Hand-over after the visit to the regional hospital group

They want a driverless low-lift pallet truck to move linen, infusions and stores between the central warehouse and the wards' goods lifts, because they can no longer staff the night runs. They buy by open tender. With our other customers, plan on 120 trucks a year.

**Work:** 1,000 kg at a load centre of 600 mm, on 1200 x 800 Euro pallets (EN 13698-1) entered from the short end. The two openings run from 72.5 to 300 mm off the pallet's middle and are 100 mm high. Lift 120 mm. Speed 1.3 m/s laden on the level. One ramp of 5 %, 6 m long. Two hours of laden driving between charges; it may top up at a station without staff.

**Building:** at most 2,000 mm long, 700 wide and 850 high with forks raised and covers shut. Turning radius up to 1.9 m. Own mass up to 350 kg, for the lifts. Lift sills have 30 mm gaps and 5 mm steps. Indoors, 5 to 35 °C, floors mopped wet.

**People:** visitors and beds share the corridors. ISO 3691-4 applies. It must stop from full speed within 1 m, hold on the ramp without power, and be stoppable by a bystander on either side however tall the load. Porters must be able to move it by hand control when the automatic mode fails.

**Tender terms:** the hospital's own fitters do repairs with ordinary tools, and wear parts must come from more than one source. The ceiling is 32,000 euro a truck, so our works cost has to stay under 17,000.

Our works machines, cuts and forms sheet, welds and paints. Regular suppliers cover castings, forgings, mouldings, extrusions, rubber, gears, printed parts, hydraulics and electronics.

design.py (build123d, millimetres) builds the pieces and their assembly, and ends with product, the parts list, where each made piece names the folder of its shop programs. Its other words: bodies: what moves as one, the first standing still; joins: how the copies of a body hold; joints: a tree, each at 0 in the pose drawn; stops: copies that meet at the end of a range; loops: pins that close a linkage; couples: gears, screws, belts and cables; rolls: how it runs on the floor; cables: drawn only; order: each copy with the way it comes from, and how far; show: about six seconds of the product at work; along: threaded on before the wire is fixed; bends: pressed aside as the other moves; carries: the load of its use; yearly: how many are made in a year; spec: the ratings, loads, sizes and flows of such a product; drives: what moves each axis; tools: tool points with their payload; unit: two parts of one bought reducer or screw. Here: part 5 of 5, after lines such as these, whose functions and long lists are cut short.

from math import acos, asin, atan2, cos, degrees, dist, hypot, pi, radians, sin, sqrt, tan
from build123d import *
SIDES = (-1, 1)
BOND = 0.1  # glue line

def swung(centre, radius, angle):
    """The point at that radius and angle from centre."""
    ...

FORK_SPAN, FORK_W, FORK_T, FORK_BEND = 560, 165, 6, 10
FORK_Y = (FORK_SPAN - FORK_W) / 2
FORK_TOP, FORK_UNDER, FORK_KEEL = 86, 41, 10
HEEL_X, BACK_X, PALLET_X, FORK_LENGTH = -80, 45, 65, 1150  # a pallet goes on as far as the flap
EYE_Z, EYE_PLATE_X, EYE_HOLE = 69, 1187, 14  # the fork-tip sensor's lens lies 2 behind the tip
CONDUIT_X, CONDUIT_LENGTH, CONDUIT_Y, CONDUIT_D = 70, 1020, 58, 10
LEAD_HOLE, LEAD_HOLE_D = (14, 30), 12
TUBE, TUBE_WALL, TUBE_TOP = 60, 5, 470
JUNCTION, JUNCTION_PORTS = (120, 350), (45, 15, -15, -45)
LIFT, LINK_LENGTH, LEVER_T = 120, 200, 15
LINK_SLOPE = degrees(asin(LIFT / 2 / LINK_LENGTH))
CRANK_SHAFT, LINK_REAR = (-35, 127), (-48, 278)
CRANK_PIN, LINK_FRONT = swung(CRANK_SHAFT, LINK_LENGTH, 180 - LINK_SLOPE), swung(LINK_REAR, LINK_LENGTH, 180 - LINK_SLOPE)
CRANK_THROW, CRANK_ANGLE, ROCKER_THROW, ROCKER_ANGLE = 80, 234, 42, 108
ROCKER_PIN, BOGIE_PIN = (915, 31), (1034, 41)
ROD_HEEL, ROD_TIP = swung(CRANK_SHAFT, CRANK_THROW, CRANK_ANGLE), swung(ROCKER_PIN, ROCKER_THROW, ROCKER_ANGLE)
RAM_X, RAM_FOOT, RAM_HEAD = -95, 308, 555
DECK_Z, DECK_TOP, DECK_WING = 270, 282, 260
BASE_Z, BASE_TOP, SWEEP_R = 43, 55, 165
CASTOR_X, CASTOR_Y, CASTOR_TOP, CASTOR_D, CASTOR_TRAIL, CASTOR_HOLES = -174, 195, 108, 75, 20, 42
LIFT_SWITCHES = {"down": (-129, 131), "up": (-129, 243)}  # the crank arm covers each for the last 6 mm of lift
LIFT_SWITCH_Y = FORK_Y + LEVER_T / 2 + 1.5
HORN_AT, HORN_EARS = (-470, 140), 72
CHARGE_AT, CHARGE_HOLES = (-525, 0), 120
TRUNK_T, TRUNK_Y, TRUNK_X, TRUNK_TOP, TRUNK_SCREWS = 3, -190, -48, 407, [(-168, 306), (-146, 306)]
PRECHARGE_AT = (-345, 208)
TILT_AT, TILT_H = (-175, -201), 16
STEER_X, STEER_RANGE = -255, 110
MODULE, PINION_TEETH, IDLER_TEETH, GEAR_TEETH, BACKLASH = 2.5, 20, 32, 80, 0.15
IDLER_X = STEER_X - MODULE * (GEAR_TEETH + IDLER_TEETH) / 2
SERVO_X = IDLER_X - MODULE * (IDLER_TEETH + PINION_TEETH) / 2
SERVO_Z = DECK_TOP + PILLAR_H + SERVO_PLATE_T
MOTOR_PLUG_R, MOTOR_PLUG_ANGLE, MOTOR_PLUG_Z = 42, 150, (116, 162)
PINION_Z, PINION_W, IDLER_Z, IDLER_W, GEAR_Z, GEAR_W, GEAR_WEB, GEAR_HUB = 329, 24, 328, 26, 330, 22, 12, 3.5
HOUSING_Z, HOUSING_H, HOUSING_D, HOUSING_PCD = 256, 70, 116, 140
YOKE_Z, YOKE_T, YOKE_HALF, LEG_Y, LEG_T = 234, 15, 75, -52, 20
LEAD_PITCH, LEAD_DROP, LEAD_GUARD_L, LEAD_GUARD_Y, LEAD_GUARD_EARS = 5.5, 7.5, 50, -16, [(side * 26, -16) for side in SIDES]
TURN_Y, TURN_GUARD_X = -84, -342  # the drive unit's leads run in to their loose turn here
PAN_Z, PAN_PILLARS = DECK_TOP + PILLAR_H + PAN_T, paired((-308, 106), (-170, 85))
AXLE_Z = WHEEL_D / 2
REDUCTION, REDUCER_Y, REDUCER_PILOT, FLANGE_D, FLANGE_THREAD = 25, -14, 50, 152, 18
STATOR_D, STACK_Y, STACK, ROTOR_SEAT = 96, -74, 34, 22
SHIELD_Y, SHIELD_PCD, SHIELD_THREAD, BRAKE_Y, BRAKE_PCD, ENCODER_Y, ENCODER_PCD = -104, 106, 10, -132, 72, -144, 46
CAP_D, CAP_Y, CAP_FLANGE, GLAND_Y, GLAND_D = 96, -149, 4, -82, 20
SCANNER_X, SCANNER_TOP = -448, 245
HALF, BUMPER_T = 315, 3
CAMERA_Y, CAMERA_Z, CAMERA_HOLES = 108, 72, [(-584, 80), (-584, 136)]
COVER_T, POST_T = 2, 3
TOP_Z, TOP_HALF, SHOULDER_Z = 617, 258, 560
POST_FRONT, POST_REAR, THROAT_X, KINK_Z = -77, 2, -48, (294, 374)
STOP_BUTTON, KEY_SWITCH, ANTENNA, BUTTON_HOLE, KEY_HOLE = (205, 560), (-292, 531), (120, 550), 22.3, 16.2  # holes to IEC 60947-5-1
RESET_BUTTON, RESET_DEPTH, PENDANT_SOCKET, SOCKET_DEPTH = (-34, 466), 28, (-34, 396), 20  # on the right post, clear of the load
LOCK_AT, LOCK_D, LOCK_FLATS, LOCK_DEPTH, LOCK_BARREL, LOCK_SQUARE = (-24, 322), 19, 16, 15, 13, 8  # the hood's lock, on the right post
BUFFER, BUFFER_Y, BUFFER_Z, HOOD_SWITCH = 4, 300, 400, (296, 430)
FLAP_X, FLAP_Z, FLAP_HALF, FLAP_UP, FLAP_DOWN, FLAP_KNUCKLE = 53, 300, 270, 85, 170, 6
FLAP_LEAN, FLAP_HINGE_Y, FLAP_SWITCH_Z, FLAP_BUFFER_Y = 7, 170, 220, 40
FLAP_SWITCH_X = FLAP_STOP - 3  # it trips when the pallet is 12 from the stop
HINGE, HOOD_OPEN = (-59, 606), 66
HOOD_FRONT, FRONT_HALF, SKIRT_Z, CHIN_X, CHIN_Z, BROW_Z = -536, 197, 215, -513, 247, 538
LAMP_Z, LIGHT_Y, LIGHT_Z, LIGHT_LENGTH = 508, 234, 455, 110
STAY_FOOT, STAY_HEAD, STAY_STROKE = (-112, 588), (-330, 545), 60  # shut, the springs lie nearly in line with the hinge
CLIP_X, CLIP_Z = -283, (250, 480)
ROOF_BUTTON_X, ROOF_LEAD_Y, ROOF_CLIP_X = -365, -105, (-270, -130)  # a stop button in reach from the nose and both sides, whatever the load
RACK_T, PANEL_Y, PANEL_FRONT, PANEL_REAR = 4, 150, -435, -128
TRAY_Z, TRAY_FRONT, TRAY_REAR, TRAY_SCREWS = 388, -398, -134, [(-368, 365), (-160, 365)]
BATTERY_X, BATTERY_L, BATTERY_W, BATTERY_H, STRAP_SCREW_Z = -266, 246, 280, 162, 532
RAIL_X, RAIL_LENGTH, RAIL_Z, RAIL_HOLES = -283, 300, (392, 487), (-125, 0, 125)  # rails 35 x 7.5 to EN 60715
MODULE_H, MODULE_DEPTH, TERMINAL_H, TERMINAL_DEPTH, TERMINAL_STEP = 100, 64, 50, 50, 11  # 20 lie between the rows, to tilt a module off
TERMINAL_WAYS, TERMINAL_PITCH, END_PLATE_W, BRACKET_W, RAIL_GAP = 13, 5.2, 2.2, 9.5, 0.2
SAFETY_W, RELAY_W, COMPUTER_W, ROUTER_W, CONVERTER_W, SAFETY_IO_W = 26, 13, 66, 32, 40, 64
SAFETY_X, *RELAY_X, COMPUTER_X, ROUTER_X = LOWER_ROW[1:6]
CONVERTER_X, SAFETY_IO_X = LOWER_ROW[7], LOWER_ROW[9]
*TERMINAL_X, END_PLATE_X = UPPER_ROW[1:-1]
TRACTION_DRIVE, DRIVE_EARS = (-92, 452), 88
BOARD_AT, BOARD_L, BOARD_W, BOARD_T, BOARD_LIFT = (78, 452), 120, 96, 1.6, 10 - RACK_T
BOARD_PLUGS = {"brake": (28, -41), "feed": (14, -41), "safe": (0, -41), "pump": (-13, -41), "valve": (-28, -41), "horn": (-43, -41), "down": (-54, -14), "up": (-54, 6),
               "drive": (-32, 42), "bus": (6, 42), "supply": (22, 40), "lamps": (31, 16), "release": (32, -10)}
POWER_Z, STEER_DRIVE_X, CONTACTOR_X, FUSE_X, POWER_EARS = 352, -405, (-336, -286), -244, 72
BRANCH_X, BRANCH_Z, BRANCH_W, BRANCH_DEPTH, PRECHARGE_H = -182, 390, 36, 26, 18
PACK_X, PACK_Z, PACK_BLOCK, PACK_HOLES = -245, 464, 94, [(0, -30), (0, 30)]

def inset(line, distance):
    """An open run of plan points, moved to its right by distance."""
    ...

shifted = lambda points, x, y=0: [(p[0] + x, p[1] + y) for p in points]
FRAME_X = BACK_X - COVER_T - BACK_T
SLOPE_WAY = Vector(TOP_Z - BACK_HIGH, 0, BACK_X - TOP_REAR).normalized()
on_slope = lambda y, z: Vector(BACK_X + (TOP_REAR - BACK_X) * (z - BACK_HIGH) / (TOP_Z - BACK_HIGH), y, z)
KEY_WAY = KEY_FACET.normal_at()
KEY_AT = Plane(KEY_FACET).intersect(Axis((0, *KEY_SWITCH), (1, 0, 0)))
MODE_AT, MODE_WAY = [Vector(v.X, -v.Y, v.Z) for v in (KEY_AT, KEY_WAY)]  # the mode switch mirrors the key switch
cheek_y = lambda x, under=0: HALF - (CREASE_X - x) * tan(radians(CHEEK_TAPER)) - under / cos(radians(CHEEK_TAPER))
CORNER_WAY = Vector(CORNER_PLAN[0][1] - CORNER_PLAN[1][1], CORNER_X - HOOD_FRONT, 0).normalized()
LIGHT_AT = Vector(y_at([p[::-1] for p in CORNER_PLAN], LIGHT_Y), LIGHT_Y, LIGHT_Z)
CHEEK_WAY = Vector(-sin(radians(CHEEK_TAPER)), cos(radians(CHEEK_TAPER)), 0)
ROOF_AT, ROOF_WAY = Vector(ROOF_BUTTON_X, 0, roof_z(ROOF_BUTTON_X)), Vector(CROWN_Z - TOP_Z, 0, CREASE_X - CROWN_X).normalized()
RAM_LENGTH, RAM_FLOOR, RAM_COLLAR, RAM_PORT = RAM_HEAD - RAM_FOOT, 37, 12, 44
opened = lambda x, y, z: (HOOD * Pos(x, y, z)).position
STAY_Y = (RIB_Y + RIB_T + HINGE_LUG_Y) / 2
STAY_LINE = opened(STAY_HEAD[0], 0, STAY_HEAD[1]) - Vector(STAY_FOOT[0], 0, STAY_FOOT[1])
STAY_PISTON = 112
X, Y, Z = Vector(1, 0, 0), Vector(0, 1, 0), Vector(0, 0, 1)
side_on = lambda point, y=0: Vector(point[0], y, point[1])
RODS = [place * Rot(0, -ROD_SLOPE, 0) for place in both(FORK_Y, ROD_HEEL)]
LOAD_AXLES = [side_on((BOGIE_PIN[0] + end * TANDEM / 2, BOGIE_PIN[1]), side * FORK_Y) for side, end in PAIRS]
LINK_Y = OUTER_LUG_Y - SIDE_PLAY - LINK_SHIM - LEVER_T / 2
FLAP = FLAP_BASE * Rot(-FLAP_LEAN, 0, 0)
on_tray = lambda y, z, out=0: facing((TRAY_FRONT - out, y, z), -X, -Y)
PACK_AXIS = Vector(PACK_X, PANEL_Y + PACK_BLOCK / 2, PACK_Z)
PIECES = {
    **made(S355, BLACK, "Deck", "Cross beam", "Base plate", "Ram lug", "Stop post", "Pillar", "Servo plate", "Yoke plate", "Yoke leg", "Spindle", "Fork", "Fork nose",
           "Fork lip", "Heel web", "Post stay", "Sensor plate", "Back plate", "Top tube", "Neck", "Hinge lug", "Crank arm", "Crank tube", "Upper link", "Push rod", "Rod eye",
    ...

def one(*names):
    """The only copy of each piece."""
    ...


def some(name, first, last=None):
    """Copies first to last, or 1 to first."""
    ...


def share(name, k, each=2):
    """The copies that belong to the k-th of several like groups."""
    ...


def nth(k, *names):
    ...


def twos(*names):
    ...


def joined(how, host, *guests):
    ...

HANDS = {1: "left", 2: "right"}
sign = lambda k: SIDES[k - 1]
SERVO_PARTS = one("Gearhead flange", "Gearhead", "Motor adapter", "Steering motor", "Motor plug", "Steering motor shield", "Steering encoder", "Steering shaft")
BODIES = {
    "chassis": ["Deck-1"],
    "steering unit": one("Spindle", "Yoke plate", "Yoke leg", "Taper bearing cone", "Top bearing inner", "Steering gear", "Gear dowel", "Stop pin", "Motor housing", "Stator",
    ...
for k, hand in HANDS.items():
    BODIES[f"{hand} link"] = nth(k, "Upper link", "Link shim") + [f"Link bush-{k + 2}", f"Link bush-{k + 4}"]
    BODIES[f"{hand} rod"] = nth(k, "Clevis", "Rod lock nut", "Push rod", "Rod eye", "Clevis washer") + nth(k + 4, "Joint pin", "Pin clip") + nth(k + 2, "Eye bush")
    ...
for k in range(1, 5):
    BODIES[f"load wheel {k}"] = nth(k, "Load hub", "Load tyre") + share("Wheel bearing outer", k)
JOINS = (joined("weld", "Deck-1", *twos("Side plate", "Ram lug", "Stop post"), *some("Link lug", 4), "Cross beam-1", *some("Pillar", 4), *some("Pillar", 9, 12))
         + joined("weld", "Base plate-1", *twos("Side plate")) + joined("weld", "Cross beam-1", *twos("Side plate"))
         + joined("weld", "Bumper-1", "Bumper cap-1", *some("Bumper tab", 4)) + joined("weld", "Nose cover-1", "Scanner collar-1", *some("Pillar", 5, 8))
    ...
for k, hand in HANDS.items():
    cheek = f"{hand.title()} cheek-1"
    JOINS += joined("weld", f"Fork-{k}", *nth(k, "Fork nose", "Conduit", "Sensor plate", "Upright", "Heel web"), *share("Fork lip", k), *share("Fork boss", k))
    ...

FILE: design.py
for k in range(1, 5):
    JOINS += joined("press", f"Load hub-{k}", *share("Wheel bearing outer", k)) + joined("press", f"Fork boss-{k}", f"Fork bush-{k}") + joined("press", f"Rocker arm-{k}", f"Rocker bush-{k}")
    JOINS += joined("press", f"Bogie roll pin-{k}", *nth(k, "Bogie pin", "Bogie plate")) + joined("glue", f"Post stay-{k}", f"Post buffer-{k}")
    for pin, plate in zip(share("Axle roll pin", k), share("Bogie plate", (k + 1) // 2)):
        JOINS += joined("press", pin, f"Axle-{k}", plate)


def hinge(name, on, moves, at, axis=Y, **more):
    return {"name": name, "type": "hinge", "on": on, "moves": moves, "at": at, "axis": axis, **more}


JOINTS = [
    hinge("steering", "chassis", "steering unit", (STEER_X, 0, HOUSING_Z + HOUSING_H / 2), Z, range=[-STEER_RANGE, STEER_RANGE]),
    hinge("idler", "chassis", "idler gear", (IDLER_X, 0, IDLER_Z + IDLER_W / 2), Z), hinge("pinion", "chassis", "pinion gear", (SERVO_X, 0, SERVO_Z), Z),
    hinge("traction", "steering unit", "drive wheel", (STEER_X, 20, AXLE_Z)), hinge("rotor", "steering unit", "motor rotor", (STEER_X, STACK_Y + STACK / 2, AXLE_Z)),
    hinge("ram foot", "chassis", "barrel", (RAM_X, 0, RAM_FOOT)),
    {"name": "lift", "type": "slide", "on": "barrel", "moves": "ram", "at": (RAM_X, 0, RAM_FOOT + 180), "axis": Z, "range": [0, LIFT]},
    hinge("crank pin", "chassis", "crank", side_on(CRANK_PIN), -Y), hinge("crank shaft", "crank", "fork frame", side_on(CRANK_SHAFT)),
    hinge("hood hinge", "fork frame", "hood", side_on(HINGE), -Y, range=[0, HOOD_OPEN], holds_by=["Gas spring tube-1", "Gas spring rod-1"]),
    hinge("hood lock", "fork frame", "lock", side_on(LOCK_AT, HALF - LOCK_DEPTH / 2), range=[0, 90], after={"hood hinge": HOOD_OPEN}, holds_by=["Hood lock-1", "Lock barrel-1"]),
    hinge("pallet flap", "fork frame", "flap", (FLAP_X, 0, FLAP_Z), range=[0, FLAP_LEAN], holds_by="load")]  # the pallet presses it in and the springs in its hinges bring it back
LOOPS = [{"between": ["ram", "fork frame"], "at": (RAM_X, 0, RAM_HEAD), "axis": Y}]
for k, hand in HANDS.items():
    y = sign(k)
    JOINTS += [hinge(f"{hand} link pin", "chassis", f"{hand} link", side_on(LINK_FRONT, y * LINK_Y), -Y),
               hinge(f"{hand} rod pin", "crank", f"{hand} rod", side_on(ROD_HEEL, y * FORK_Y)),
               hinge(f"{hand} rocker pin", "fork frame", f"{hand} rocker", side_on(ROCKER_PIN, y * FORK_Y)),
               hinge(f"{hand} bogie pin", f"{hand} rocker", f"{hand} bogie", side_on(BOGIE_PIN, y * FORK_Y), -Y, range=[-5, 75], after={"lift": LIFT}, holds_by="load"),  # the floor levels it
               hinge(f"{hand} castor swivel", "chassis", f"{hand} castor fork", (CASTOR_X, y * CASTOR_Y, CASTOR_TOP - 14), Z),
               hinge(f"{hand} castor axle", f"{hand} castor fork", f"{hand} castor wheel", (CASTOR_X + CASTOR_TRAIL, y * CASTOR_Y, CASTOR_D / 2)),
               hinge(f"{hand} stay foot", "fork frame", f"{hand} stay rod", side_on(STAY_FOOT, y * STAY_Y)),
               {"name": f"{hand} stay", "type": "slide", "on": f"{hand} stay rod", "moves": f"{hand} stay tube", "axis": -STAY_LINE.normalized(), "range": [0, STAY_STROKE],
                "at": side_on(STAY_FOOT, y * STAY_Y) + STAY_LINE.normalized() * STAY_PISTON}]
    JOINTS += [hinge(f"load axle {n}", f"{hand} bogie", f"load wheel {n}", LOAD_AXLES[n - 1]) for n in (2 * k - 1, 2 * k)]
    LOOPS += [{"between": [f"{hand} link", "fork frame"], "at": side_on(LINK_REAR, y * LINK_Y), "axis": Y},
              {"between": [f"{hand} rod", f"{hand} rocker"], "at": side_on(ROD_TIP, y * FORK_Y), "axis": Y},
              {"between": [f"{hand} stay tube", "hood"], "at": opened(STAY_HEAD[0], y * STAY_Y, STAY_HEAD[1]), "axis": Y}]


def put(copies, way=None, travel=0, *further):
    """One step of assembly: the copies come from that way, after any further straight moves."""
    step = {"put": [copies] if isinstance(copies, str) else copies}
    if further:
        return step | {"path": [way * travel, *further]}
    return step | ({"from": way, "travel": travel} if way is not None else {})


def from_sides(name, travel, each=1, way=1, first=1):
    """Like copies, left and right, from outside (or from inside, way -1)."""
    return [put(some(name, first + (k - 1) * each, first + k * each - 1), Y * (way * sign(k)), travel) for k in HANDS]


def group(name, *steps):
    return {"group": name, "steps": list(steps)}


def in_hood(way):
    return opened(*way) - opened(0, 0, 0)


def load_wheel(n):
    return group(f"load wheel {n}", put(nth(n, "Load hub", "Load tyre")),
                 *[put(nth(2 * n - 2 + k, "Wheel bearing inner", "Wheel bearing outer"), Y * sign(k), 20) for k in HANDS])


def rocker(k):
    """A rocker with its bogie and wheels."""
    bogie = [put(f"Bogie plate-{2 * k - 1}")]
    for n in (2 * k - 1, 2 * k):
        bogie += [put(f"Axle-{n}", Y, 20), put(f"Axle roll pin-{2 * n - 1}", Z, 40), put(f"Wheel shim-{2 * n - 1}", Y, 100), load_wheel(n), put(f"@load wheel {n}", Y, 100),
                  put(f"Wheel shim-{2 * n}", Y, 20)]
    bogie += [put(f"Bogie plate-{2 * k}", Y, 20), put([f"Axle roll pin-{4 * k - 2}", f"Axle roll pin-{4 * k}"], Z, 40)]
    return group(f"rocker {k}", put(f"Rocker hub-{k}"), *from_sides("Rocker lug", 90, first=2 * k - 1), *from_sides("Rocker arm", 40, first=2 * k - 1),
                 *from_sides("Rocker bush", 20, first=2 * k - 1), group(f"bogie {k}", *bogie), put(f"@bogie {k}", X, 120), *from_sides("Bogie pin", 35, first=2 * k - 1),
                 put(share("Bogie roll pin", k), Z, 40))


def push_rod(k):
    along = (RODS[0] * Pos(1, 0, 0)).position - RODS[0].position
    return group(f"rod {k}", put(f"Push rod-{k}"), put(f"Rod eye-{k}", along, 20), put(f"Eye bush-{k + 2}", Y, 20), put(f"Rod lock nut-{k}", -along, 45), put(f"Clevis-{k}", -along, 35))


def fork(k):
    return group(f"fork {k}", put(f"Fork-{k}"), put(f"Conduit-{k}", -Z, 80), put(f"Heel web-{k}", -Z, 50), put(share("Fork lip", k) + share("Fork boss", k), -Z, 50),
                 put(f"Sensor plate-{k}", -Z, 40), put(f"Fork nose-{k}", X, 100))


def pinned(n, washer=None):
    return [put(f"Joint pin-{n}", -Y, 45), *([put(washer, Y, 12)] if washer else []), put(f"Pin clip-{n}", -Z if n in (1, 2, 5, 6) else Z, 25)]


FLAP_WAY = (FLAP * Pos(0, 0, 1)).position - FLAP.position
hood_side = lambda k, way: in_hood((way.X, sign(k) * way.Y, way.Z))
ORDER = [
    put("Deck-1"), put("Cross beam-1", -Z, 60), put(twos("Side plate"), -Z, 40), put("Base plate-1", -Z, 40), *from_sides("Crank boss", 30),
    put(twos("Ram lug", "Stop post") + some("Link lug", 4) + some("Pillar", 4) + some("Pillar", 9, 12), Z, 40), *from_sides("Link collar", 15, way=-1), put("Trunk bracket-1", X, 20), put(twos("Trunk bracket screw"), X, 15),
    put(twos("Deck grommet") + one("Precharge relay", "Tilt sensor"), Z, 20), put(twos("Precharge screw", "Tilt screw"), Z, 15),
    group("steering housing", put("Bearing housing-1"), put(one("Taper bearing cup", "Taper bearing cone"), -Z, 40), put("Head seal-1", -Z, 15),  # the seal keeps the cone in
          put(one("Top bearing outer", "Top bearing inner"), Z, 30)),
    put("@steering housing", -Z, 300), put(some("Bearing housing screw", 6), Z, 30),
    group("drive unit", put("Yoke plate-1"), put("Spindle-1", Z, 30), put("Yoke leg-1", -Z, 30), put("Lead guard-1", -Z, 10), put(twos("Lead guard screw"), -Z, 15),
          group("motor case", put("Motor housing-1"), put("Stator-1", -Y, 70)),  # the stator is shrunk into the bare housing
          put("@motor case", Y, 70), put(twos("Motor housing screw"), -Y, 40), put("Motor gland-1", Z, 12),
          group("rotor", put("Rotor shaft-1"), put("Rotor-1", -Y, 100), put(one("Motor bearing inner", "Motor bearing outer"), Y, 50), put(one("Sun key", "Brake key"), X, 10)),
          put("@rotor", -Y, 110), group("shield", put("End shield-1"), put("Wave spring-1", Y, 15), put(nth(2, "Motor bearing inner", "Motor bearing outer"), Y, 15)),
          put("@shield", -Y, 60), put(some("Shield screw", 4), -Y, 25),
          put(one("Brake", "Brake disc"), -Y, 45), put(some("Brake screw", 3), -Y, 40), put(one("Wheel encoder", "Encoder disc"), -Y, 20), put(twos("Encoder screw"), -Y, 15),
          put("Motor cap-1", -Y, 50), put(some("Motor cap screw", 4), -Y, 50),
          put(one("Reducer spindle", "Reducer hub", "Reducer sun"), Y, 80), put(some("Reducer screw", 6), -Y, 70),
          group("wheel", put("Wheel rim-1"), put("Drive tyre-1", Y, 80)), put("@wheel", Y, 110), put(some("Wheel screw", 6), Y, 40)),
    put("@drive unit", -Z, 300), put(one("Gear dowel", "Head shim"), Z, 20), group("gear", put("Steering gear-1"), put("Stop pin-1", Z, 45)), put("@gear", Z, 60), put(some("Steering gear screw", 6), Z, 40),

    # The post stands on the press: the lower bearing goes on by its inner ring, the idler over it with a ring anvil under the outer ring,
    # and the upper bearing by both rings at once, so no force passes through the balls
    group("idler set", put("Idler post-1"), put(one("Idler bearing inner", "Idler bearing outer"), Z, 40), put("Idler-1", Z, 40),
          put(nth(2, "Idler bearing inner", "Idler bearing outer"), Z, 25), put("Idler shim-1", Z, 10)), put("@idler set", Z, 80),
    group("servo", put(SERVO_PARTS), put("Servo plate-1", -Z, 45), put(some("Gearhead screw", 4), -Z, 40), put("Pinion key-1", X, 10), put("Pinion-1", -Z, 30),
          put("Pinion washer-1", -Z, 10), put("Pinion screw-1", -Z, 20)),
    put("@servo", Z, 60), put("Idler washer-1", Z, 10), put(some("Servo plate screw", 4) + ["Idler screw-1"], Z, 25),
    group("pan", put("Lead pan-1"), put(["Pan bushing-1", "Lead guard-2"], Z, 30), put(some("Lead guard screw", 3, 4), Z, 15)), put("@pan", Z, 60), put(some("Pan screw", 4), Z, 25),
    group("scanner set", put(one("Scanner", "Scanner optics", "Scanner display", "Scanner lamp")), put("Scanner bracket-1", Z, 20), put(some("Scanner screw", 4), Z, 40)),
    put("@scanner set", -X, 120), put(some("Scanner bracket screw", 4), Z, 30), put(some("Scanner bracket nut", 4), -Z, 15),
    *[step for k in HANDS for step in (group(f"castor {k}", put(nth(k, "Castor plate", "Castor fork", "Castor wheel")), put(f"Castor bracket-{k}", Z, 20),
                                             put(share("Castor screw", k, 4), Z, 20)), put(f"@castor {k}", Y * sign(k), 120))],
    *from_sides("Castor washer", 10, 2), *from_sides("Castor bolt", 25, 2), put(twos("Lift switch"), Y, 30), put(twos("Lift switch nut"), Y, 30), put(one("Ram barrel", "Ram"), Z, 60), *pinned(3),
    group("fork frame", fork(1), put("@fork 1"), put("Back plate-1", Z, 60), fork(2), put("@fork 2", -Z, 60), put(twos("Upright"), -X, 60), put("Top tube-1", -X, 120),
          put(twos("Neck", "Hinge lug"), -X, 60), *from_sides("Post stay", 20, 2), *from_sides("Link boss", 20), put(twos("Flap stop"), X, 10),
          *from_sides("Post buffer", 10, 2), *[step for k in HANDS for step in (group(f"post bolt {k}", put(f"Post bolt-{k}"), put(f"Post bolt nut-{k}", -Y * sign(k), 20)),
                                                                                put(f"@post bolt {k}", Y * sign(k), 15))],
          put(twos("Fork tip sensor"), -X, 30, -Z * 80), put(twos("Fork tip nut"), -X, 20, -Z * 80), put(twos("Fork grommet"), Z, 15),
          *from_sides("Fork bush", 20, way=-1), *from_sides("Fork bush", 20, way=-1, first=3),
          group("crank set", put("Crank tube-1"), *from_sides("Crank arm", 60), *from_sides("Shaft bush", 30), *from_sides("Link bush", 20), put(twos("Eye bush"), Y, 20)),
          put("@crank set", Z, 50, -X * 200), put(twos("Shaft shim"), Z, 40), put("Crank shaft-1", Y, 550), put("Shaft stop screw-1", -X, 35),
          *[step for k in HANDS for step in (
              group(f"linkage {k}", rocker(k), put(f"@rocker {k}"), push_rod(k), put(f"@rod {k}", -X, 60), *pinned(k)), put(f"@linkage {k}", -Z, 100),
              put(f"Rocker pin-{k}", Y * sign(k), 170), put(f"Rocker roll pin-{k}", -Z, 40), *pinned(k + 4, f"Clevis washer-{k}"),
              group(f"link {k}", put(f"Upper link-{k}"), put([f"Link bush-{k + 2}", f"Link bush-{k + 4}"], -Y * sign(k), 20)), put(f"@link {k}", -X, 80))],
          *from_sides("Link pin", 62, way=-1, first=3), put(some("Link roll pin", 5, 6), Z, 40), put(twos("Junction box"), -X, 100), put(some("Junction box screw", 4), -X, 20),
          put("Pallet switch-1", X, 45), put("Pallet switch nut-1", -X, 25, Z * 60)),
    put("@fork frame", X, 320), put(twos("Crank shim"), -Z, 40), put(twos("Link shim"), Z, 40), *from_sides("Link pin", 62, way=-1), *from_sides("Lug pin", 55),
    put(twos("Link roll pin"), -Z, 40), put(some("Link roll pin", 3, 4), X, 35), *pinned(4),
    group("rack", put("Power panel-1"), put(some("Panel nut", 4, 6), Z, 10), put(one("Pump block", "Oil tank", "Pump motor"), Y, 20), put(twos("Pump screw"), -Y, 20),
          put(one("Steering drive", "Main fuse", "Branch fuses") + twos("Contactor"), Y, 20), put(some("Device screw", 10), Y, 15),
          group("tray", put("Battery tray-1"), put(some("Board standoff", 4), X, 15), put("IO board-1", -X, 20), put(some("Board screw", 4), -X, 10),
                put(one("Traction drive") + twos("Power plug", "Feedback plug"), -X, 20), put(some("Device screw", 11, 12), -X, 15)),
          put("@tray", -Y, 30), put("Control panel-1", -Y, 30), put(some("Panel nut", 3), Z, 10), *from_sides("Tray screw", 20, 2), *from_sides("Tray nut", 15, 2, -1), *from_sides("Window grommet", 10),
          put(twos("Rail"), -Y, 20), put(some("Rail screw", 6), -Y, 15),
          *[put(module, -Y, 20) for module in (one("Safety controller"), *[nth(k, "Relay socket", "Relay") for k in (1, 2)], one("Computer"), one("Router", "Router sockets"),
                                               one("Converter", "Converter lamps"), one("Safety input module") + some("Signal plug", 3))],
          *[put([f"Terminals-{k}", *share("Terminal bridge", k)], -Y, 20) for k in range(1, 5)], put("End plate-1", -Y, 20), put(some("End bracket", 6), -Y, 70)),
    put("@rack", Z, 60, -X * 20, Z * 260), put(some("Panel screw", 6), -Z, 30), put("Battery-1", Z, 200),
    group("strap", put("Battery strap-1"), put("Battery pad-1", -Z, 50)), put("@strap", Z, 60), *from_sides("Strap screw", 15),
    put(twos("Gas spring tube", "Gas spring rod"), Z, 60), *from_sides("Stay screw", 40, way=-1), put("Top frame-1", Z, 70), put(some("Top frame screw", 4), Z, 15),
    put("Horn-1", Z, 20, -X * 200), put(twos("Horn screw"), Z, 15), put(["Charge block-1", *twos("Charge contact")], -Z, 20), put(twos("Charge block screw"), -Z, 15),
    group("nose", put("Nose cover-1"), put("Scanner collar-1", Z, 20), put(some("Pillar", 5, 8), -Z, 30)), put("@nose", -X, 220), put(some("Nose cover screw", 4), -Z, 30),
    put("Depth camera-1", -X, 40), put(twos("Camera screw"), -Z, 25),
    *from_sides("Guard bracket", 45), put(some("Guard bracket screw", 4), -Z, 20), put("Guard-1", -X, 420), *from_sides("Guard screw", 15, 4),
    group("bumper set", put("Bumper-1"), put("Bumper cap-1", Z, 80), put(some("Bumper tab", 4), -Z, 40)), put("@bumper set", -X, 520), put(some("Bumper screw", 4), -Z, 25),
    group("rear cover", put("Rear panel-1"), put("Left post-1", -Y, 60), put("Right post-1", Y, 60), put(some("Lap screw", 4), X, 10),
          put(twos("Stop button") + ["Antenna-1"], SLOPE_WAY, 50), put(twos("Button nut") + ["Antenna nut-1"], -SLOPE_WAY, 45), put(one("Key switch", "Switch key"), KEY_WAY, 40),
          put("Key switch nut-1", -KEY_WAY, 32), put(one("Mode switch", "Mode key"), MODE_WAY, 40), put("Key switch nut-2", -MODE_WAY, 32),
          put("Hood switch-1", -X, 40), put("Hood switch nut-1", X, 35),
          put(one("Reset button", "Pendant socket"), Y, 35), put(one("Hood lock", "Lock barrel"), Y, 25), put(["Button nut-4", "Socket nut-1", "Lock nut-1"], -Y, 30),
          put("Lock hook-1", -Y, 10), put("Hook washer-1", -Y, 10), put("Hook screw-1", -Y, 15), put(twos("Hood buffer", "Post strip"), -X, 10), put("Flap buffer-1", X, 10)),
    put("@rear cover", X, 160), put(some("Rear panel screw", 4), X, 15), put(twos("Flap hinge base", "Flap hinge leaf"), X, 20), put(some("Flap hinge screw", 4), X, 20),
    put("Pallet flap-1", FLAP_WAY, 20), put(some("Flap screw", 4), FLAP_WAY, 15),
    group("hood set", put("Hood-1"), put(twos("Hood rib"), in_hood((0, 0, -1)), 60), *from_sides("Hinge boss", 15),
          put("Stop button-3", in_hood(ROOF_WAY), 50), put("Button nut-3", in_hood(-ROOF_WAY), 45), put(twos("Roof clip"), in_hood(-Z), 15),
          *[step for k, hand in HANDS.items() for step in (
              put(f"Light strip-{k}", hood_side(k, -CORNER_WAY), 15), put(f"Light guide-{k}", hood_side(k, CORNER_WAY), 15), put(f"Cheek spacer-{k}", hood_side(k, CHEEK_WAY), 15),
              group(f"cheek {k}", put(f"{hand.title()} cheek-1"), *[put("Lock keeper-1", -Y, 10)] * (hand == "right"),
                    put(nth(k, "Side lamp", "Edge seal") + share("Cable clip", k), Y * -sign(k), 30)), put(f"@cheek {k}", Y * sign(k), 130))]),
    put("@hood set", in_hood((-1, 0, 0)), 500), *from_sides("Hinge screw", 45, way=-1), *from_sides("Lug nut", 10, 2),
    *[put(f"Stay screw-{k + 2}", Y * sign(k), 35, in_hood((0, 0, -400))) for k in HANDS], *from_sides("Stay nut", 15, way=-1)]

# ---------------------------------------------------------------- cables

RED, BLUE, YELLOW, ORANGE, VIOLET, GREEN, PALE, DARK = [f"#{c} plastic" for c in ("c8281e", "2f6fd0", "e0c040", "e8602a", "7a3cb0", "2f7a46", "e8e8ec", "18181a")]


def course(d, body, *corners, bend=3.6):
    """Points of a cable that move with one body: over those corners, bent at so many diameters where there is room."""
    points = [Vector(p) for p in corners]
    legs = [b - a for a, b in zip(points, points[1:])]
    ways = [leg.normalized() for leg in legs]
    room = [leg.length * (0.98 if k in (0, len(legs) - 1) else 0.495) for k, leg in enumerate(legs)]
    through = [[body, points[0], ways[0]]]
    for k, p in enumerate(points[1:-1]):
        back = min(bend * d * tan(radians(ways[k].get_angle(ways[k + 1]) / 2)), room[k], room[k + 1])
        through += [[body, p - ways[k] * back, ways[k]], [body, p + ways[k + 1] * back, ways[k + 1]]]
    return through + [[body, points[-1], ways[-1]]]


def cable(d, finish, *runs, **more):
    """A cable over its runs, each a body and its corners; between two runs it hangs free."""
    return {"d": d, "finish": finish, "through": [point for run in runs for point in course(d, *run, **more)]}


def lead(d, finish, *corners, **more):
    """A cable that stays on the chassis."""
    return cable(d, finish, ("chassis", *corners), **more)


def board_plug(name, out):
    """From a plug of the I/O board straight out."""
    x, y = BOARD_PLUGS[name]
    return [(on_tray(*BOARD_AT, lift) * Pos(x, y, 0)).position for lift in (BOARD_LIFT + BOARD_T, out)]


def port(side, row, column, out):
    """From a port of that side's junction box straight out."""
    return [(x, side * (JUNCTION[0] + JUNCTION_PORTS[column]), JUNCTION[1] + 12 * SIDES[row]) for x in (FRAME_X - 32, out)]


def behind(at, *depths):
    """From the back of a fitting on the rear panel's slope straight in."""
    return [on_slope(*at) - SLOPE_WAY * depth for depth in depths]


def to_motor(d, finish, lane, feed, tail):
    """One of five torsion-rated leads side by side. It is tied in the two lead guards: between them it lies in one loose turn on the lead pan, rises over
    its bushing and hangs down the spindle. These 620 to 800 mm take the steering's 110 degrees at under 180 a metre; the turn is drawn at mid-range."""
    side, low, lying, over = lane * LEAD_PITCH, YOKE_Z - LEAD_DROP, PAN_Z + d / 2, PAN_Z + 14
    plan = inset(shifted([(-55, TURN_Y), (-20, TURN_Y), (72, TURN_Y), (72, 68), (-58, 68), (-58, -52), (0, -52), (0, 0)], STEER_X), side)
    turn = [(*p, z) for p, z in zip(plan, (TURN_Z, *[lying] * 5, over, over))]
    tied = course(d, "chassis", *feed, (TURN_GUARD_X - LEAD_GUARD_L / 2 - 2, TURN_Y - side, TURN_Z), (TURN_GUARD_X + LEAD_GUARD_L / 2, TURN_Y - side, TURN_Z))
    loose = course(d, "chassis", *turn, (STEER_X + side, 0, GEAR_Z), bend=15)
    return {"d": d, "finish": finish, "through": tied + loose + course(d, "steering unit", (STEER_X + side, 0, HOUSING_Z), (STEER_X + side, 0, low), *tail(STEER_X + side, low))}


def phase(lane):
    """One core of 4 mm2 from the traction drive through the gland to the winding."""
    y, (dx, dy) = -74.5 - lane * LEAD_PITCH, swung((0, 0), 3, 270 + 120 * lane)
    tail = lambda x, z: [(x, GLAND_Y + dy, z), (STEER_X + dx, GLAND_Y + dy, z - 36), (STEER_X + dx, GLAND_Y + dy, AXLE_Z + 44)]
    return to_motor(5, ORANGE, lane, [(-417, y, POWER_PLUG_Z - 12), (-417, y, TURN_Z)], tail)


def into_cap(side, depth, behind):
    """Past the gland and down through the hole in the motor's cap."""
    x = STEER_X + side * 2.5
    return lambda lane_x, z: [(lane_x, -118, z), (x, BRAKE_Y - 7, AXLE_Z + 75), (x, BRAKE_Y - behind, AXLE_Z + depth)]


def fork_lead(side):
    y, z, hole = side * FORK_Y, FORK_TOP - FORK_T - CONDUIT_D / 2, side * FORK_Y + LEAD_HOLE[1]
    return cable(4, DARK, ("fork frame", (EYE_PLATE_X - 14, y, EYE_Z), (1130, y, EYE_Z), (1130, y + CONDUIT_Y, z), (56, y + CONDUIT_Y, z), (42, hole, 66),
                           (LEAD_HOLE[0], hole, 66), (LEAD_HOLE[0], hole, 200), (-20, side * 135, 290), *port(side, 0, 1, -20)[::-1]))


def cover_leads(side):
    """From one side's stop button and key or mode switch to its junction box."""
    at, way = (KEY_AT, KEY_WAY) if side < 0 else (MODE_AT, MODE_WAY)
    return [cable(5, DARK, ("fork frame", *behind((side * STOP_BUTTON[0], STOP_BUTTON[1]), 44, 62), (-38, side * 165, 470), (-38, side * 165, 385), *port(side, 1, 0, -24)[::-1])),
            cable(4, DARK, ("fork frame", at - way * 32, at - way * 48, (-18, side * 240, 494), (-18, side * 205, 492), (-46, side * 205, 492), *port(side, 0, 0, -30)[::-1]))]


def post_lead(start, x, y, row, column):
    """From a fitting in the right post up at x, over upright and top tube as far as y, and down to the right junction box."""
    over = TUBE_TOP + 13
    return cable(4, DARK, ("fork frame", *start, (x, Vector(start[-1]).Y, over), (x, y, over), (-42, y, over), (-42, y, 390), *port(1, row, column, -34)[::-1]))


def roof_lead():
    """From the roof's stop button through its clips and over the hinge."""
    start, z = ROOF_AT - ROOF_WAY * 28, TOP_Z - COVER_T - BOND - 5
    run = [start - Y * 10, start - Y * 40, (-330, ROOF_LEAD_Y, 602), (ROOF_CLIP_X[0] - 14, ROOF_LEAD_Y, z), (-110, ROOF_LEAD_Y, z)]
    return cable(4, DARK, ("hood", *[opened(*p) for p in run]), ("fork frame", (-40, ROOF_LEAD_Y, 545), *port(-1, 1, 2, -40)[::-1]))


def hood_leads(side):
    """Over the hinge to the floor light and the side lamp, and on to the status lamp."""
    hood = lambda *points: ("hood", *[opened(x, side * y, z) for x, y, z in points])
    frame = lambda k: ("fork frame", *[Vector(p) + Z * (4 * k - 2) for p in port(side, 1, 1, -16)], (-36 - 6 * k, side * 243, 392 + 4 * k), (-36 - 6 * k, side * 243, 490), (-36 - 6 * k, side * 250, 545))
    wall_y, strip = HALF - COVER_T - BOND - 5, LIGHT_AT - CORNER_WAY * (COVER_T + BOND + 6)
    return [cable(4, PALE, frame(0), hood((-110, 250, 604), (CLIP_X, 250, 604), (CLIP_X, wall_y, 546), (CLIP_X, wall_y, SKIRT_Z + 8))),
            cable(4, DARK, frame(1), hood((-110, 250, 598), (-276, 250, 598), (-276, 300, 546), (-290, 300, LAMP_Z), (-330, cheek_y(-330, 6), LAMP_Z), (-369, cheek_y(-369, 6), LAMP_Z))),
            cable(4, DARK, hood((-425, cheek_y(-425, 9.1), LAMP_Z), (-425, 245, LAMP_Z), (-470, 205, LIGHT_Z), tuple(strip - CORNER_WAY * 18), tuple(strip)))]


PLUG_X, PLUG_Z, STUD_Y, STUD_Z = BATTERY_X + 95, TRAY_Z + BATTERY_H + 8, PANEL_Y + 51, POWER_Z + 12
PUMP_STUDS, MAIN_STUDS = [[x + side * 12 for side in SIDES] for x in CONTACTOR_X]
DEVICE_LOW, DEVICE_HIGH, MODULE_LOW = POWER_Z - 29, POWER_Z + 29, RAIL_Z[0] - MODULE_H / 2
BRANCH_LOW, PRECHARGE_TOP, PRECHARGE_REAR = BRANCH_Z - BRANCH_W / 2, DECK_TOP + PRECHARGE_H, PRECHARGE_AT[0] + 29
TURN_Z = PAN_Z + LEAD_DROP
POWER_PLUG_X, POWER_PLUG_Z, FEEDBACK_X, FEEDBACK_Z = TRAY_FRONT - 26, TRACTION_DRIVE[1] - 48, TRAY_FRONT - 19, TRACTION_DRIVE[1] + 50
STEER_DRIVE_FRONT, SAFETY_FRONT, RACK_REAR = STEER_DRIVE_X - 28, SAFETY_X - SAFETY_W / 2, SAFETY_IO_X + SAFETY_IO_W / 2
pump_motor = lambda x, y: (x, y, PACK_Z - sqrt(42**2 - (y - PACK_AXIS.Y) ** 2))
on_servo = lambda d, z: (*swung((SERVO_X, 0), d / 2, 100), z)
MOTOR_PLUG_AT = swung((SERVO_X, 0), MOTOR_PLUG_R, MOTOR_PLUG_ANGLE)
TERMINAL_Y, MODULE_Y = -PANEL_Y - TERMINAL_DEPTH + TERMINAL_STEP + 3, -PANEL_Y - MODULE_DEPTH + 15
TERMINAL_LOW, TERMINAL_HIGH = [RAIL_Z[1] + side * (TERMINAL_H - TERMINAL_STEP) / 2 for side in SIDES]
TERMINAL_TOP, MODULE_TOP = RAIL_Z[1] + TERMINAL_H / 2, MODULE_LOW + MODULE_H
TERMINALS = [x + (k - (TERMINAL_WAYS - 1) / 2) * TERMINAL_PITCH for x in TERMINAL_X for k in range(TERMINAL_WAYS)]
MODULE_WAYS = [x + (k - (ways - 1) / 2) * 6 for x, ways in ((SAFETY_X, 4), *[(x, 2) for x in RELAY_X], (ROUTER_X - 6, 2), (CONVERTER_X, 4), (SAFETY_IO_X, 10)) for k in range(ways)]
WIRE_COLOURS = (PALE, DARK, PALE, RED, PALE, DARK, BLUE)


def wire(k, start, end):
    """A panel wire between two terminals that face outward."""
    out = MODULE_Y - 18 - 4 * (k % 3)
    return lead(2.5, WIRE_COLOURS[k % len(WIRE_COLOURS)], start, (start[0], out, start[2]), (end[0], out, end[2]), end, bend=6)


def strap(k):
    """A panel wire from the upper terminal k to the fifth on."""
    a, b, z, out = TERMINALS[k], TERMINALS[k + 5], TERMINAL_HIGH, TERMINAL_Y - 21 - 3 * (k % 3)
    return lead(2.5, WIRE_COLOURS[k % len(WIRE_COLOURS)], (a, TERMINAL_Y, z), (a, out, z), ((a + b) / 2, out, z + 16), (b, out, z), (b, TERMINAL_Y, z))


# Rails
#   51.2 V: battery, main fuse (60 A) and main contactor (100 A), all in 10 mm2; from there over the branch fuses the pump contactor and pump motor (30 A fuse,
#     10 mm2; 25 A), the traction drive (40 A fuse, 6 mm2; 18 A, 45 A peak) and the steering drive (15 A fuse, 2.5 mm2; 5 A, 10 A peak). The precharge relay
#     bridges the main contactor through 22 ohm for half a second before it closes. The floor collector charges at 30 A (6 mm2) through the battery's BMS,
#     which keeps its contacts dead off the charger.
#   24 V, 10 A: converter, fed from the main fuse over its branch fuse (10 A, 2.5 mm2) and enabled by the key switch; terminals feed controllers, sensors
#     and, by its supply plug, the I/O board (3 A fuse).
#   Safe 24 V, 1.8 A: from a 3 A fuse on the I/O board out of its feed plug, through both force-guided relays in series and back to its safe plug, for brake,
#     valve and pump contactor. The safety controller and the board both read it back, and the truck stays stopped unless it falls.
#   5 V: the I/O board's regulator (0.5 A) for its logic, each drive for its encoder, the computer's USB port for the camera.
# Loads and inputs
#   Traction motor (three cores of 4 mm2) and wheel encoder: traction drive, through the spindle. Steering motor and encoder: steering drive.
#   Brake (0.8 A, let go through a suppressor diode in 30 ms), lowering valve (0.7 A), pump contactor (0.25 A), horn, and the four lamp channels (status, left,
#     right, floor; 0.6 A in all): low-side switches of the I/O board. Lift switches: its inputs. A 24 V pack on its release plug frees the brake of a dead truck while its button is held.
#   Both encoders are looped on to the safety controller, which switches the scanner's fields by speed and angle, and stops the truck above 0.3 m/s forks
#     first or steered past 45 degrees. Scanner, the three stop buttons and hood switch: two channels each to it. At a stop it drops the relays, so that the
#     brake closes, and the safe torque off of both drives (two channels each). Stop buttons and hood switch also drop the main contactor, which its output
#     module drives and watches by the mirror contact; after that only the reset button starts the truck again.
#   The pump contactor's mirror contact and the pump motor's thermal switch go to the same module. It drops the main contactor if the pump contactor stays
#     closed without its coil, if the pump runs over 6 s (a lift takes 3.3), or if the motor is hot.
#   The mode switch hands the truck to a pendant on the socket (24 V, CAN, enabling switch on two channels), which drives at 0.3 m/s, steers, lifts and lowers.
#   CAN: traction drive, computer, I/O board (a TVS array at each of its two plugs), steering drive; on the computer's second port the battery's BMS (charge, current, warnings) and the pendant.
#   Ethernet: scanner and computer to the router.
#   Tilt sensor: two channels to the input module, by which the safety controller holds the truck to 0.9 m/s on the ramp.
#   Left junction box: left and roof stop buttons, key, pallet switch, left fork tip and lamps. Right: right stop button, mode switch, reset button, pendant
#     socket, hood switch, right fork tip and lamps. Each has a trunk to the input module and terminals. There is no fan.
CHARGE_WAY = [(*CHARGE_AT, BASE_Z - 2), (*CHARGE_AT, 88), (-394, 112, 88), (-394, 112, 234), (-459, 130, 234), (-459, 130, 320), (-300, 128, 289), (-114, 128, 289),
              (-114, 128, PLUG_Z), (-191, 128, PLUG_Z), (-191, 87, PLUG_Z)]
CABLES = [
    lead(7, RED, (PLUG_X, 80, PLUG_Z), (-118, 80, PLUG_Z), (-118, 80, 301), (-172, 112, 301), (-172, 168, 301), (FUSE_X, 168, 299), (FUSE_X, 168, DEVICE_LOW)),  # battery plus
    lead(7, RED, (FUSE_X, 168, DEVICE_HIGH), (FUSE_X, 168, 406), (MAIN_STUDS[1], STUD_Y + 3, 406), (MAIN_STUDS[1], STUD_Y, STUD_Z + 4)),  # to the main contactor
    lead(7, RED, (BRANCH_X - 29, 160, 401), (-284, 160, 401), (PUMP_STUDS[0], STUD_Y, 401), (PUMP_STUDS[0], STUD_Y, STUD_Z + 4)),  # from its fuse to the pump contactor
    lead(7, RED, (PUMP_STUDS[1], STUD_Y, STUD_Z - 4), (PUMP_STUDS[1], 211, 310), (-165, 211, 310), pump_motor(-165, 211)),  # pump plus
    lead(7, DARK, pump_motor(-154, 183), (-154, 183, 396), (-102, 183, 396), (-102, 68, 396), (-102, 68, PLUG_Z), (PLUG_X, 68, PLUG_Z)),  # pump minus
    lead(7, RED, (MAIN_STUDS[0], STUD_Y, STUD_Z - 4), (MAIN_STUDS[0], 199, 324), (-246, 199, 324), (BRANCH_X - 18, 168, 324), (BRANCH_X - 18, 168, BRANCH_LOW)),  # to the fuses of pump and drives
    lead(7, RED, (FUSE_X + 13, 168, BRANCH_LOW + 4), (BRANCH_X - 29, 168, BRANCH_LOW + 4)),  # to the converter's fuse
    lead(3, RED, (PRECHARGE_REAR - 6, 220, PRECHARGE_TOP), (PRECHARGE_REAR - 6, 220, 330), (MAIN_STUDS[0], 222, 340), (MAIN_STUDS[0], 222, STUD_Z), (MAIN_STUDS[0], STUD_Y + 5, STUD_Z)),  # precharge out
    lead(3, RED, (PRECHARGE_REAR - 14, 220, PRECHARGE_TOP), (PRECHARGE_REAR - 14, 220, 374), (MAIN_STUDS[1], 222, 374), (MAIN_STUDS[1], STUD_Y + 5, STUD_Z + 1)),  # precharge in
    lead(3, DARK, (CONTACTOR_X[1] - 8, 176, DEVICE_LOW), (CONTACTOR_X[1] - 8, 176, 293), (CONTACTOR_X[1] - 12, 198, 293), (PRECHARGE_REAR, 198, 293)),  # precharge relay's coil
    lead(5.5, RED, (BRANCH_X, 168, BRANCH_LOW), (BRANCH_X, 168, 330), (BRANCH_X, 130, 330), (BRANCH_X, 130, 366), (-138, 130, 366), (-138, -130, 365), (-385, -130, 365),
         (-446, -124, 364), (-446, -124, POWER_PLUG_Z), (POWER_PLUG_X, -124, POWER_PLUG_Z)),  # traction plus
    lead(5.5, DARK, (PLUG_X, 56, PLUG_Z), (-124, 56, PLUG_Z), (-124, 56, 376), (-139, 40, 375), (-138, -130, 375), (-385, -130, 375), (-446, -116, 364), (-446, -116, POWER_PLUG_Z),
         (POWER_PLUG_X, -116, POWER_PLUG_Z)),  # traction minus
    lead(4, RED, (BRANCH_X, PANEL_Y + BRANCH_DEPTH, 392), (BRANCH_X, 218, 392), (-393, 218, 392), (-393, 218, STUD_Z), (-393, PANEL_Y + 30, STUD_Z)),  # steering plus
    lead(4, DARK, pump_motor(-150, 225), (-150, 225, 406), (-409, 225, 406), (-409, 225, STUD_Z), (-409, PANEL_Y + 30, STUD_Z)),  # steering minus
    lead(4, RED, (BRANCH_X + 18, 166, BRANCH_LOW), (BRANCH_X + 18, 166, 336), (BRANCH_X + 18, 122, 336), (-143, 95, 336), (-143, -95, 336),
         (-196, -125, 326), (-196, -180, 324), (CONVERTER_X + 6, -180, 324), (CONVERTER_X + 6, -180, MODULE_LOW)),  # converter plus
    lead(4, DARK, (PLUG_X - 9, 50, PLUG_Z), (PLUG_X - 9, 34, PLUG_Z), (-130, 34, PLUG_Z), (-130, 34, 326), (-136, -100, 326), (-186, -128, 316), (-186, -188, 316),
         (CONVERTER_X - 6, -188, 316), (CONVERTER_X - 6, -188, MODULE_LOW)),  # converter minus
    *[lead(5.5, colour, *[Vector(p) + Vector(2.75, -2.75, 2) * side for p in CHARGE_WAY]) for side, colour in zip(SIDES, (DARK, RED))],  # charging pair
    *[phase(lane) for lane in (-1, 0, 1)],  # traction motor
    to_motor(4.5, GREEN, 2, [(FEEDBACK_X, -64, FEEDBACK_Z), (-440, -64, FEEDBACK_Z), (-440, -95, TURN_Z)], into_cap(1, 17.8, 7)),  # wheel encoder
    to_motor(4, DARK, -2, [*board_plug("brake", 30), (-428, 50, 378), (-400, 24, 377), (-400, -54, 377), (-388, -71, TURN_Z)], into_cap(-1, 26, 2)),  # brake
    lead(6, DARK, (STEER_DRIVE_FRONT, 166, 338), (-480, 166, 338), (-470, 82, 338), (-470, 82, 390), (*MOTOR_PLUG_AT, 420), (*MOTOR_PLUG_AT, SERVO_Z + MOTOR_PLUG_Z[0])),  # steering motor
    lead(4, GREEN, (STEER_DRIVE_FRONT, 175, 344), (-487, 175, 344), (-478, 92, 344), (-478, 78, 570), on_servo(36, 570)),  # steering encoder
    lead(4, YELLOW, (STEER_DRIVE_FRONT, 168, 319), (-446, 168, 319), (-446, 168, 291), (-446, -163, 291), (-446, -163, 356), (SAFETY_FRONT, -163, 356)),  # steering drive's safe torque off
    lead(4, GREEN, (STEER_DRIVE_FRONT, 176, 324), (-451, 176, 324), (-451, 176, 291), (-451, -170, 291), (-451, -170, 364), (SAFETY_FRONT, -170, 364)),  # steering angle to the safety controller
    lead(3, RED, *board_plug("feed", 43), (-441, 77, 375), (-441, 77, 298), (-441, -166, 298), (RELAY_X[0], -166, 304), (RELAY_X[0], -166, MODULE_LOW)),  # to the first stop relay
    lead(2.5, RED, (RELAY_X[0], -180, MODULE_TOP), (RELAY_X[0], -180, 454), (RELAY_X[1], -194, 454), (RELAY_X[1], -194, MODULE_TOP)),  # on to the second
    lead(4, RED, *board_plug("safe", 43), (-441, 85, 375), (-441, 85, 291), (-441, -174, 291), (RELAY_X[1], -174, 296), (RELAY_X[1], -174, MODULE_LOW)),  # safe 24 V
    lead(4, RED, *board_plug("supply", 36), (-434, 54, 547), (TERMINALS[2], 26, 547), (TERMINALS[2], -178, 547), (TERMINALS[2], -178, TERMINAL_TOP)),  # board's supply
    lead(4, VIOLET, *board_plug("drive", 58), (-456, 110, 328), (-456, 160, 328), (STEER_DRIVE_FRONT, 160, 328)),  # steering drive's bus
    lead(5, VIOLET, *board_plug("bus", 34), (-432, 72, 536), (-414, 36, 536), (-414, -110, 536), (-456, -160, 510), (-458, -176, 400), (-440, -208, 322),
         (COMPUTER_X - 14, -208, 322), (COMPUTER_X - 14, -208, MODULE_LOW), bend=12),  # board's bus
    lead(5, PALE, *board_plug("lamps", 25), (-423, 46, 528), (TERMINALS[1], 20, 528), (TERMINALS[1], -165, 528), (TERMINALS[1], -165, TERMINAL_TOP)),  # lamps, five cores
    lead(4, DARK, (FEEDBACK_X, -128, FEEDBACK_Z), (-440, -128, FEEDBACK_Z), (-446, -192, 424), (SAFETY_FRONT, -192, 424)),  # traction drive's safe torque off
    lead(4, DARK, (FEEDBACK_X, -120, FEEDBACK_Z), (-440, -120, FEEDBACK_Z), (-446, -184, 412), (SAFETY_FRONT, -184, 412)),  # wheel speed to the safety controller
    lead(4, DARK, (FEEDBACK_X, -112, FEEDBACK_Z), (-440, -112, FEEDBACK_Z), (-442, -160, 420), (-440, -190, 330), (COMPUTER_X - 26, -190, 328), (COMPUTER_X - 26, -190, MODULE_LOW)),  # traction drive's bus
    lead(4, DARK, *board_plug("horn", 32), (-430, 121, 384), (-467, 142, 345), (-467, 142, 245), (-402, 142, 245), (-402, HORN_AT[1], 78), (HORN_AT[0] + 27, HORN_AT[1], 78)),  # horn
    lead(4, DARK, *board_plug("pump", 45), (-443, 161, 407), (CONTACTOR_X[0], 161, 407), (CONTACTOR_X[0], 161, DEVICE_HIGH)),  # pump contactor's coil
    lead(4, DARK, *board_plug("valve", 38), (-441, 166, 417), (-340, 240, 417), (PACK_X, 262, 417), (PACK_X, 262, PACK_Z - 15)),  # lowering valve
    lead(5, DARK, (SAFETY_IO_X + 15, -170, MODULE_LOW), (SAFETY_IO_X + 15, -170, 308), (SAFETY_IO_X + 15, -110, 308), (-140, -80, 310), (-140, 95, 310), (-184, 125, 312),
         (-184, 184, 312), (CONTACTOR_X[1], 184, 302), (CONTACTOR_X[1], 184, DEVICE_LOW)),  # main contactor's coil and mirror contact, and the precharge relay
    lead(4, YELLOW, (CONTACTOR_X[0], 158, DEVICE_LOW), (CONTACTOR_X[0], 158, 305), (-240, 158, 305), (-194, 158, 318), (-194, 122, 319), (-148, 94, 318), (-148, -84, 318),
         (-172, -112, 302), (-172, -164, 302), (-172, -164, MODULE_LOW)),  # pump contactor's mirror contact
    lead(4, YELLOW, pump_motor(-135, 168), (-135, 168, 345), (-157, 168, 324), (-157, 122, 324), (-134, 96, 318), (-134, -96, 318), (-156, -122, 318), (-156, -180, 318),
         (-156, -180, MODULE_LOW)),  # pump motor's thermal switch
    lead(4, YELLOW, (TILT_AT[0] - 17, TILT_AT[1] + 6, DECK_TOP + TILT_H), (TILT_AT[0] - 17, TILT_AT[1] + 6, MODULE_LOW)),  # tilt sensor
    lead(4, VIOLET, (PLUG_X - 28, 50, PLUG_Z), (PLUG_X - 28, -125, PLUG_Z), (-120, -125, PLUG_Z), (-120, -125, 455), (-120, -164, 455), (COMPUTER_X, -164, 455),
         (COMPUTER_X, -164, MODULE_TOP)),  # battery's bus
    *[lead(3.5, DARK, (x, LIFT_SWITCH_Y + 40, z), (x, 264, z), (x + 13 * (1 - k), 263, 307 - k * 8), (-335, 263, 307 - k * 8), (-430 + k * 6, 215, 307 - k * 8),
           (-430 + k * 6, 200, 424 + k * 16), *board_plug(name, 52 - k * 2)[::-1])
      for k, (name, (x, z)) in enumerate(LIFT_SWITCHES.items())],  # lift switches
    lead(4, DARK, (-574, CAMERA_Y, 70), (-556, CAMERA_Y, 70), (-556, -112, 70), (-400, -112, 70), (-400, -112, 245), (-455, -130, 245), (-455, -130, 300), (-459, -190, 300),
         (COMPUTER_X, -190, 300), (COMPUTER_X, -190, MODULE_LOW)),  # camera
    lead(6, DARK, (SCANNER_X, -53, 215), (SCANNER_X, -80, 215), (-465, -140, 215), (-465, -140, 314), (-455, -198, 314), (SAFETY_X + 6, -198, 314), (SAFETY_X + 6, -198, MODULE_LOW)),  # scanner
    lead(5, DARK, (SCANNER_X - 12, -53, 228), (SCANNER_X - 12, -80, 228), (-467, -129, 228), (-467, -129, 306), (-484, -160, 306), (-462, -206, 306), (ROUTER_X - 10, -206, 306),
         (ROUTER_X - 10, -206, MODULE_LOW)),  # scanner's contour data
    lead(5, BLUE, (TERMINALS[0], -172, TERMINAL_TOP), (TERMINALS[0], -172, 545), (-474, -178, 526), (-472, -180, 390), (-462, -178, 320), (SAFETY_X - 4, -178, 320), (SAFETY_X - 4, -178, MODULE_LOW), bend=20),  # safety supply
    lead(4, BLUE, (TERMINALS[10], TERMINAL_Y, TERMINAL_LOW), (TERMINALS[10], -236, TERMINAL_LOW), (-402, -228, 405), (SAFETY_X + 3, -228, 348), (SAFETY_X + 3, MODULE_Y, 348), bend=5),  # reset button's line
    lead(5, ORANGE, (ROUTER_X, -220.4, RAIL_Z[0] - 15), (ROUTER_X, -246, RAIL_Z[0] - 15), (-264, -238, 412), (-290, -238, 468), (-322, -208, 468), (-322, -208, MODULE_TOP), bend=6),  # Ethernet
    lead(4, YELLOW, (TERMINALS[29], TERMINAL_Y, TERMINAL_LOW), (TERMINALS[29], -232, TERMINAL_LOW), (-214, -232, 430), (SAFETY_IO_X - 27, -228, 348), (SAFETY_IO_X - 27, MODULE_Y, 348), bend=5),  # test pulses
    lead(5, YELLOW, (END_PLATE_X + END_PLATE_W / 2, -190, 478), (-120, -190, 476), (-84, -196, 448), (-84, -196, 380), (RACK_REAR, -196, 374), bend=12),  # lamp channels, on to the trunks
    *[wire(k, (min(TERMINALS, key=lambda t: abs(t - x)), TERMINAL_Y, TERMINAL_LOW), (x, MODULE_Y, RAIL_Z[0] + 44)) for k, x in enumerate(MODULE_WAYS)],
    lead(4, RED, (TERMINALS[14], TERMINAL_Y, TERMINAL_LOW), (TERMINALS[14], -230, TERMINAL_LOW), (-344, -236, 424), (-344, -PANEL_Y - MODULE_DEPTH, 424)),  # computer's supply
    *[strap(k) for k in range(2, 47, 2)],
    cable(9, DARK, ("chassis", (RACK_REAR, TRUNK_Y + 8, 424), (TRUNK_X - 16, TRUNK_Y + 8, 424), (TRUNK_X - 16, TRUNK_Y + 8, 310)),
          ("fork frame", (FRAME_X - 12, -105, 255), (FRAME_X - 12, -105, JUNCTION[1] - 25))),  # left trunk
    cable(9, DARK, ("chassis", (RACK_REAR, TRUNK_Y + 17, 424), (TRUNK_X - 16, TRUNK_Y + 17, 424), (TRUNK_X - 16, TRUNK_Y + 17, 310)),
          ("fork frame", (FRAME_X - 12, -80, 255), (FRAME_X - 12, -80, 290), (FRAME_X - 12, 105, 290), (FRAME_X - 12, 105, JUNCTION[1] - 25))),  # right trunk
    cable(3, DARK, ("chassis", (ROUTER_X + 12, -200, MODULE_LOW), (ROUTER_X + 12, -200, 330), (-54, -205, 330), (-54, -205, 310)),
          ("fork frame", (22, -192, 235), (22, -192, 400), (22, ANTENNA[0], 400), (-36, ANTENNA[0], 400), (-36, ANTENNA[0], 510), *behind(ANTENNA, 34, 14))),  # antenna
    *[each for side in SIDES for each in (*cover_leads(side), fork_lead(side), *hood_leads(side))], roof_lead(),
    cable(4, DARK, ("fork frame", (FLAP_SWITCH_X - 40, 0, FLAP_SWITCH_Z), (0, 0, FLAP_SWITCH_Z), (0, 0, 290), (-20, -75, 300), *port(-1, 0, 3, -20)[::-1])),  # pallet switch
    post_lead([side_on(RESET_BUTTON, y) for y in (HALF - RESET_DEPTH, 272)], -10, 105, 1, 2),  # reset button

    post_lead([(x, *HOOD_SWITCH) for x in (POST_FRONT + 32, -2)], -2, 90, 0, 2),  # hood switch
    post_lead([side_on(PENDANT_SOCKET, y) for y in (HALF - SOCKET_DEPTH, 278)] + [(6, 278, 410)], 6, 75, 1, 3),  # pendant socket
    cable(10, "black rubber", ("chassis", (PACK_X + 15, 200, PACK_Z - PACK_BLOCK / 2), (PACK_X + 15, 200, 372), (RAM_X, 200, 372), (RAM_X, 140, 365)),
          ("barrel", (RAM_X, 70, RAM_FOOT + RAM_PORT), (RAM_X, 36, RAM_FOOT + RAM_PORT)))]  # pressure hose DN6


def lifted(lift):
    """A move to that lift: the floor keeps the bogies level while the rockers swing."""
    heel = swung(CRANK_SHAFT, CRANK_THROW, CRANK_ANGLE + LINK_SLOPE + degrees(asin((lift - LIFT / 2) / LINK_LENGTH)))
    span, rod_length = dist(heel, ROCKER_PIN), dist(ROD_HEEL, ROD_TIP)
    rocker = atan2(heel[1] - ROCKER_PIN[1], heel[0] - ROCKER_PIN[0]) - acos((span**2 + ROCKER_THROW**2 - rod_length**2) / (2 * span * ROCKER_THROW))
    return {"move": {"lift": lift} | {f"{hand} bogie pin": round(ROCKER_ANGLE - degrees(rocker), 1) for hand in HANDS.values()}, "seconds": 0.3, "steady": True}


product = {
    "name": "Autonomous pallet truck", "yearly": 120,
    "pieces": PIECES, "bodies": BODIES, "joins": JOINS, "joints": JOINTS, "loops": LOOPS, "order": ORDER, "cables": CABLES,
    "couples": [{"follows": "idler", "drive": "steering", "ratio": -GEAR_TEETH / IDLER_TEETH, "between": ["Idler-1", "Steering gear-1"]},
                {"follows": "pinion", "drive": "idler", "ratio": -IDLER_TEETH / PINION_TEETH, "between": ["Pinion-1", "Idler-1"]},
                {"follows": "rotor", "drive": "traction", "ratio": -REDUCTION, "between": ["Reducer sun-1", "Reducer hub-1"], "unit": True}],
    "stops": [{"joint": "lift", "at": end, "between": ["Ram-1", "Ram barrel-1"]} for end in (0, LIFT)]
    + [{"joint": "hood lock", "at": end, "between": ["Lock barrel-1", "Hood lock-1"]} for end in (0, 90)]
    + [{"joint": "hood hinge", "at": 0, "between": ["Gas spring tube-1", "Gas spring rod-1"]}, {"joint": "hood hinge", "at": HOOD_OPEN, "between": ["Left cheek-1", "Hood buffer-1"]},
       {"joint": "pallet flap", "at": 0, "between": ["Pallet flap-1", "Flap buffer-1"]}, {"joint": "pallet flap", "at": FLAP_LEAN, "between": ["Pallet flap-1", "Flap stop-1"]}],
    "bends": [[f"Post strip-{k}", f"{hand.title()} cheek-1"] for k, hand in HANDS.items()],  # the shut hood squeezes the foam by a third
    "drives": [{"joint": "traction", "by": ["Stator-1", "Rotor-1"], "rated": 55, "peak": 135, "speed": 720, "brake": True},
               {"joint": "steering", "by": ["Steering motor-1", "Steering shaft-1"], "rated": 85, "peak": 170, "speed": 90},
               {"joint": "lift", "by": ["Ram barrel-1", "Ram-1"], "rated": 13000, "peak": 15000, "speed": 36, "brake": True}],  # the ram only lifts; the check valve holds the load, and weight lowers it
    "rolls": {"along": X, "driven_by": "traction",
              "wheels": [["traction", "Drive tyre-1"], *[[f"load axle {n}", f"Load tyre-{n}"] for n in range(1, 5)], *[[f"{hand} castor axle", f"Castor wheel-{k}"] for k, hand in HANDS.items()]]},
    "tools": [{"on": "Fork-1", "at": (PALLET_X + 600, 0, FORK_TOP), "payload_kg": 1000}],
    "carries": [{"on": ["Fork-1", "Fork-2"], "newtons": 9810}],
    "show": [{"move": {"hood hinge": HOOD_OPEN}, "seconds": 1.2}, {"move": {"hood lock": 90}, "seconds": 0.3}, {"light": True, "seconds": 0.3}, {"move": {"traction": 330}, "seconds": 1.3},
             *[lifted(LIFT * k / 4) for k in (1, 2, 3, 4)], {"move": {"traction": 0}, "seconds": 1.3},
             {"move": {"steering": 90}, "seconds": 0.8}, {"move": {"steering": 0}, "seconds": 0.8}, *[lifted(LIFT * k / 4) for k in (3, 2, 1, 0)]],
    "spec": {"grams": 290000, "volts": 51.2, "watts": 1800,
             "loads": [{"in": "Ram barrel-1", "bar": 120}, {"joint": "steering", "newton_metres": 170}, {"joint": "traction", "newton_metres": 150}]},
}
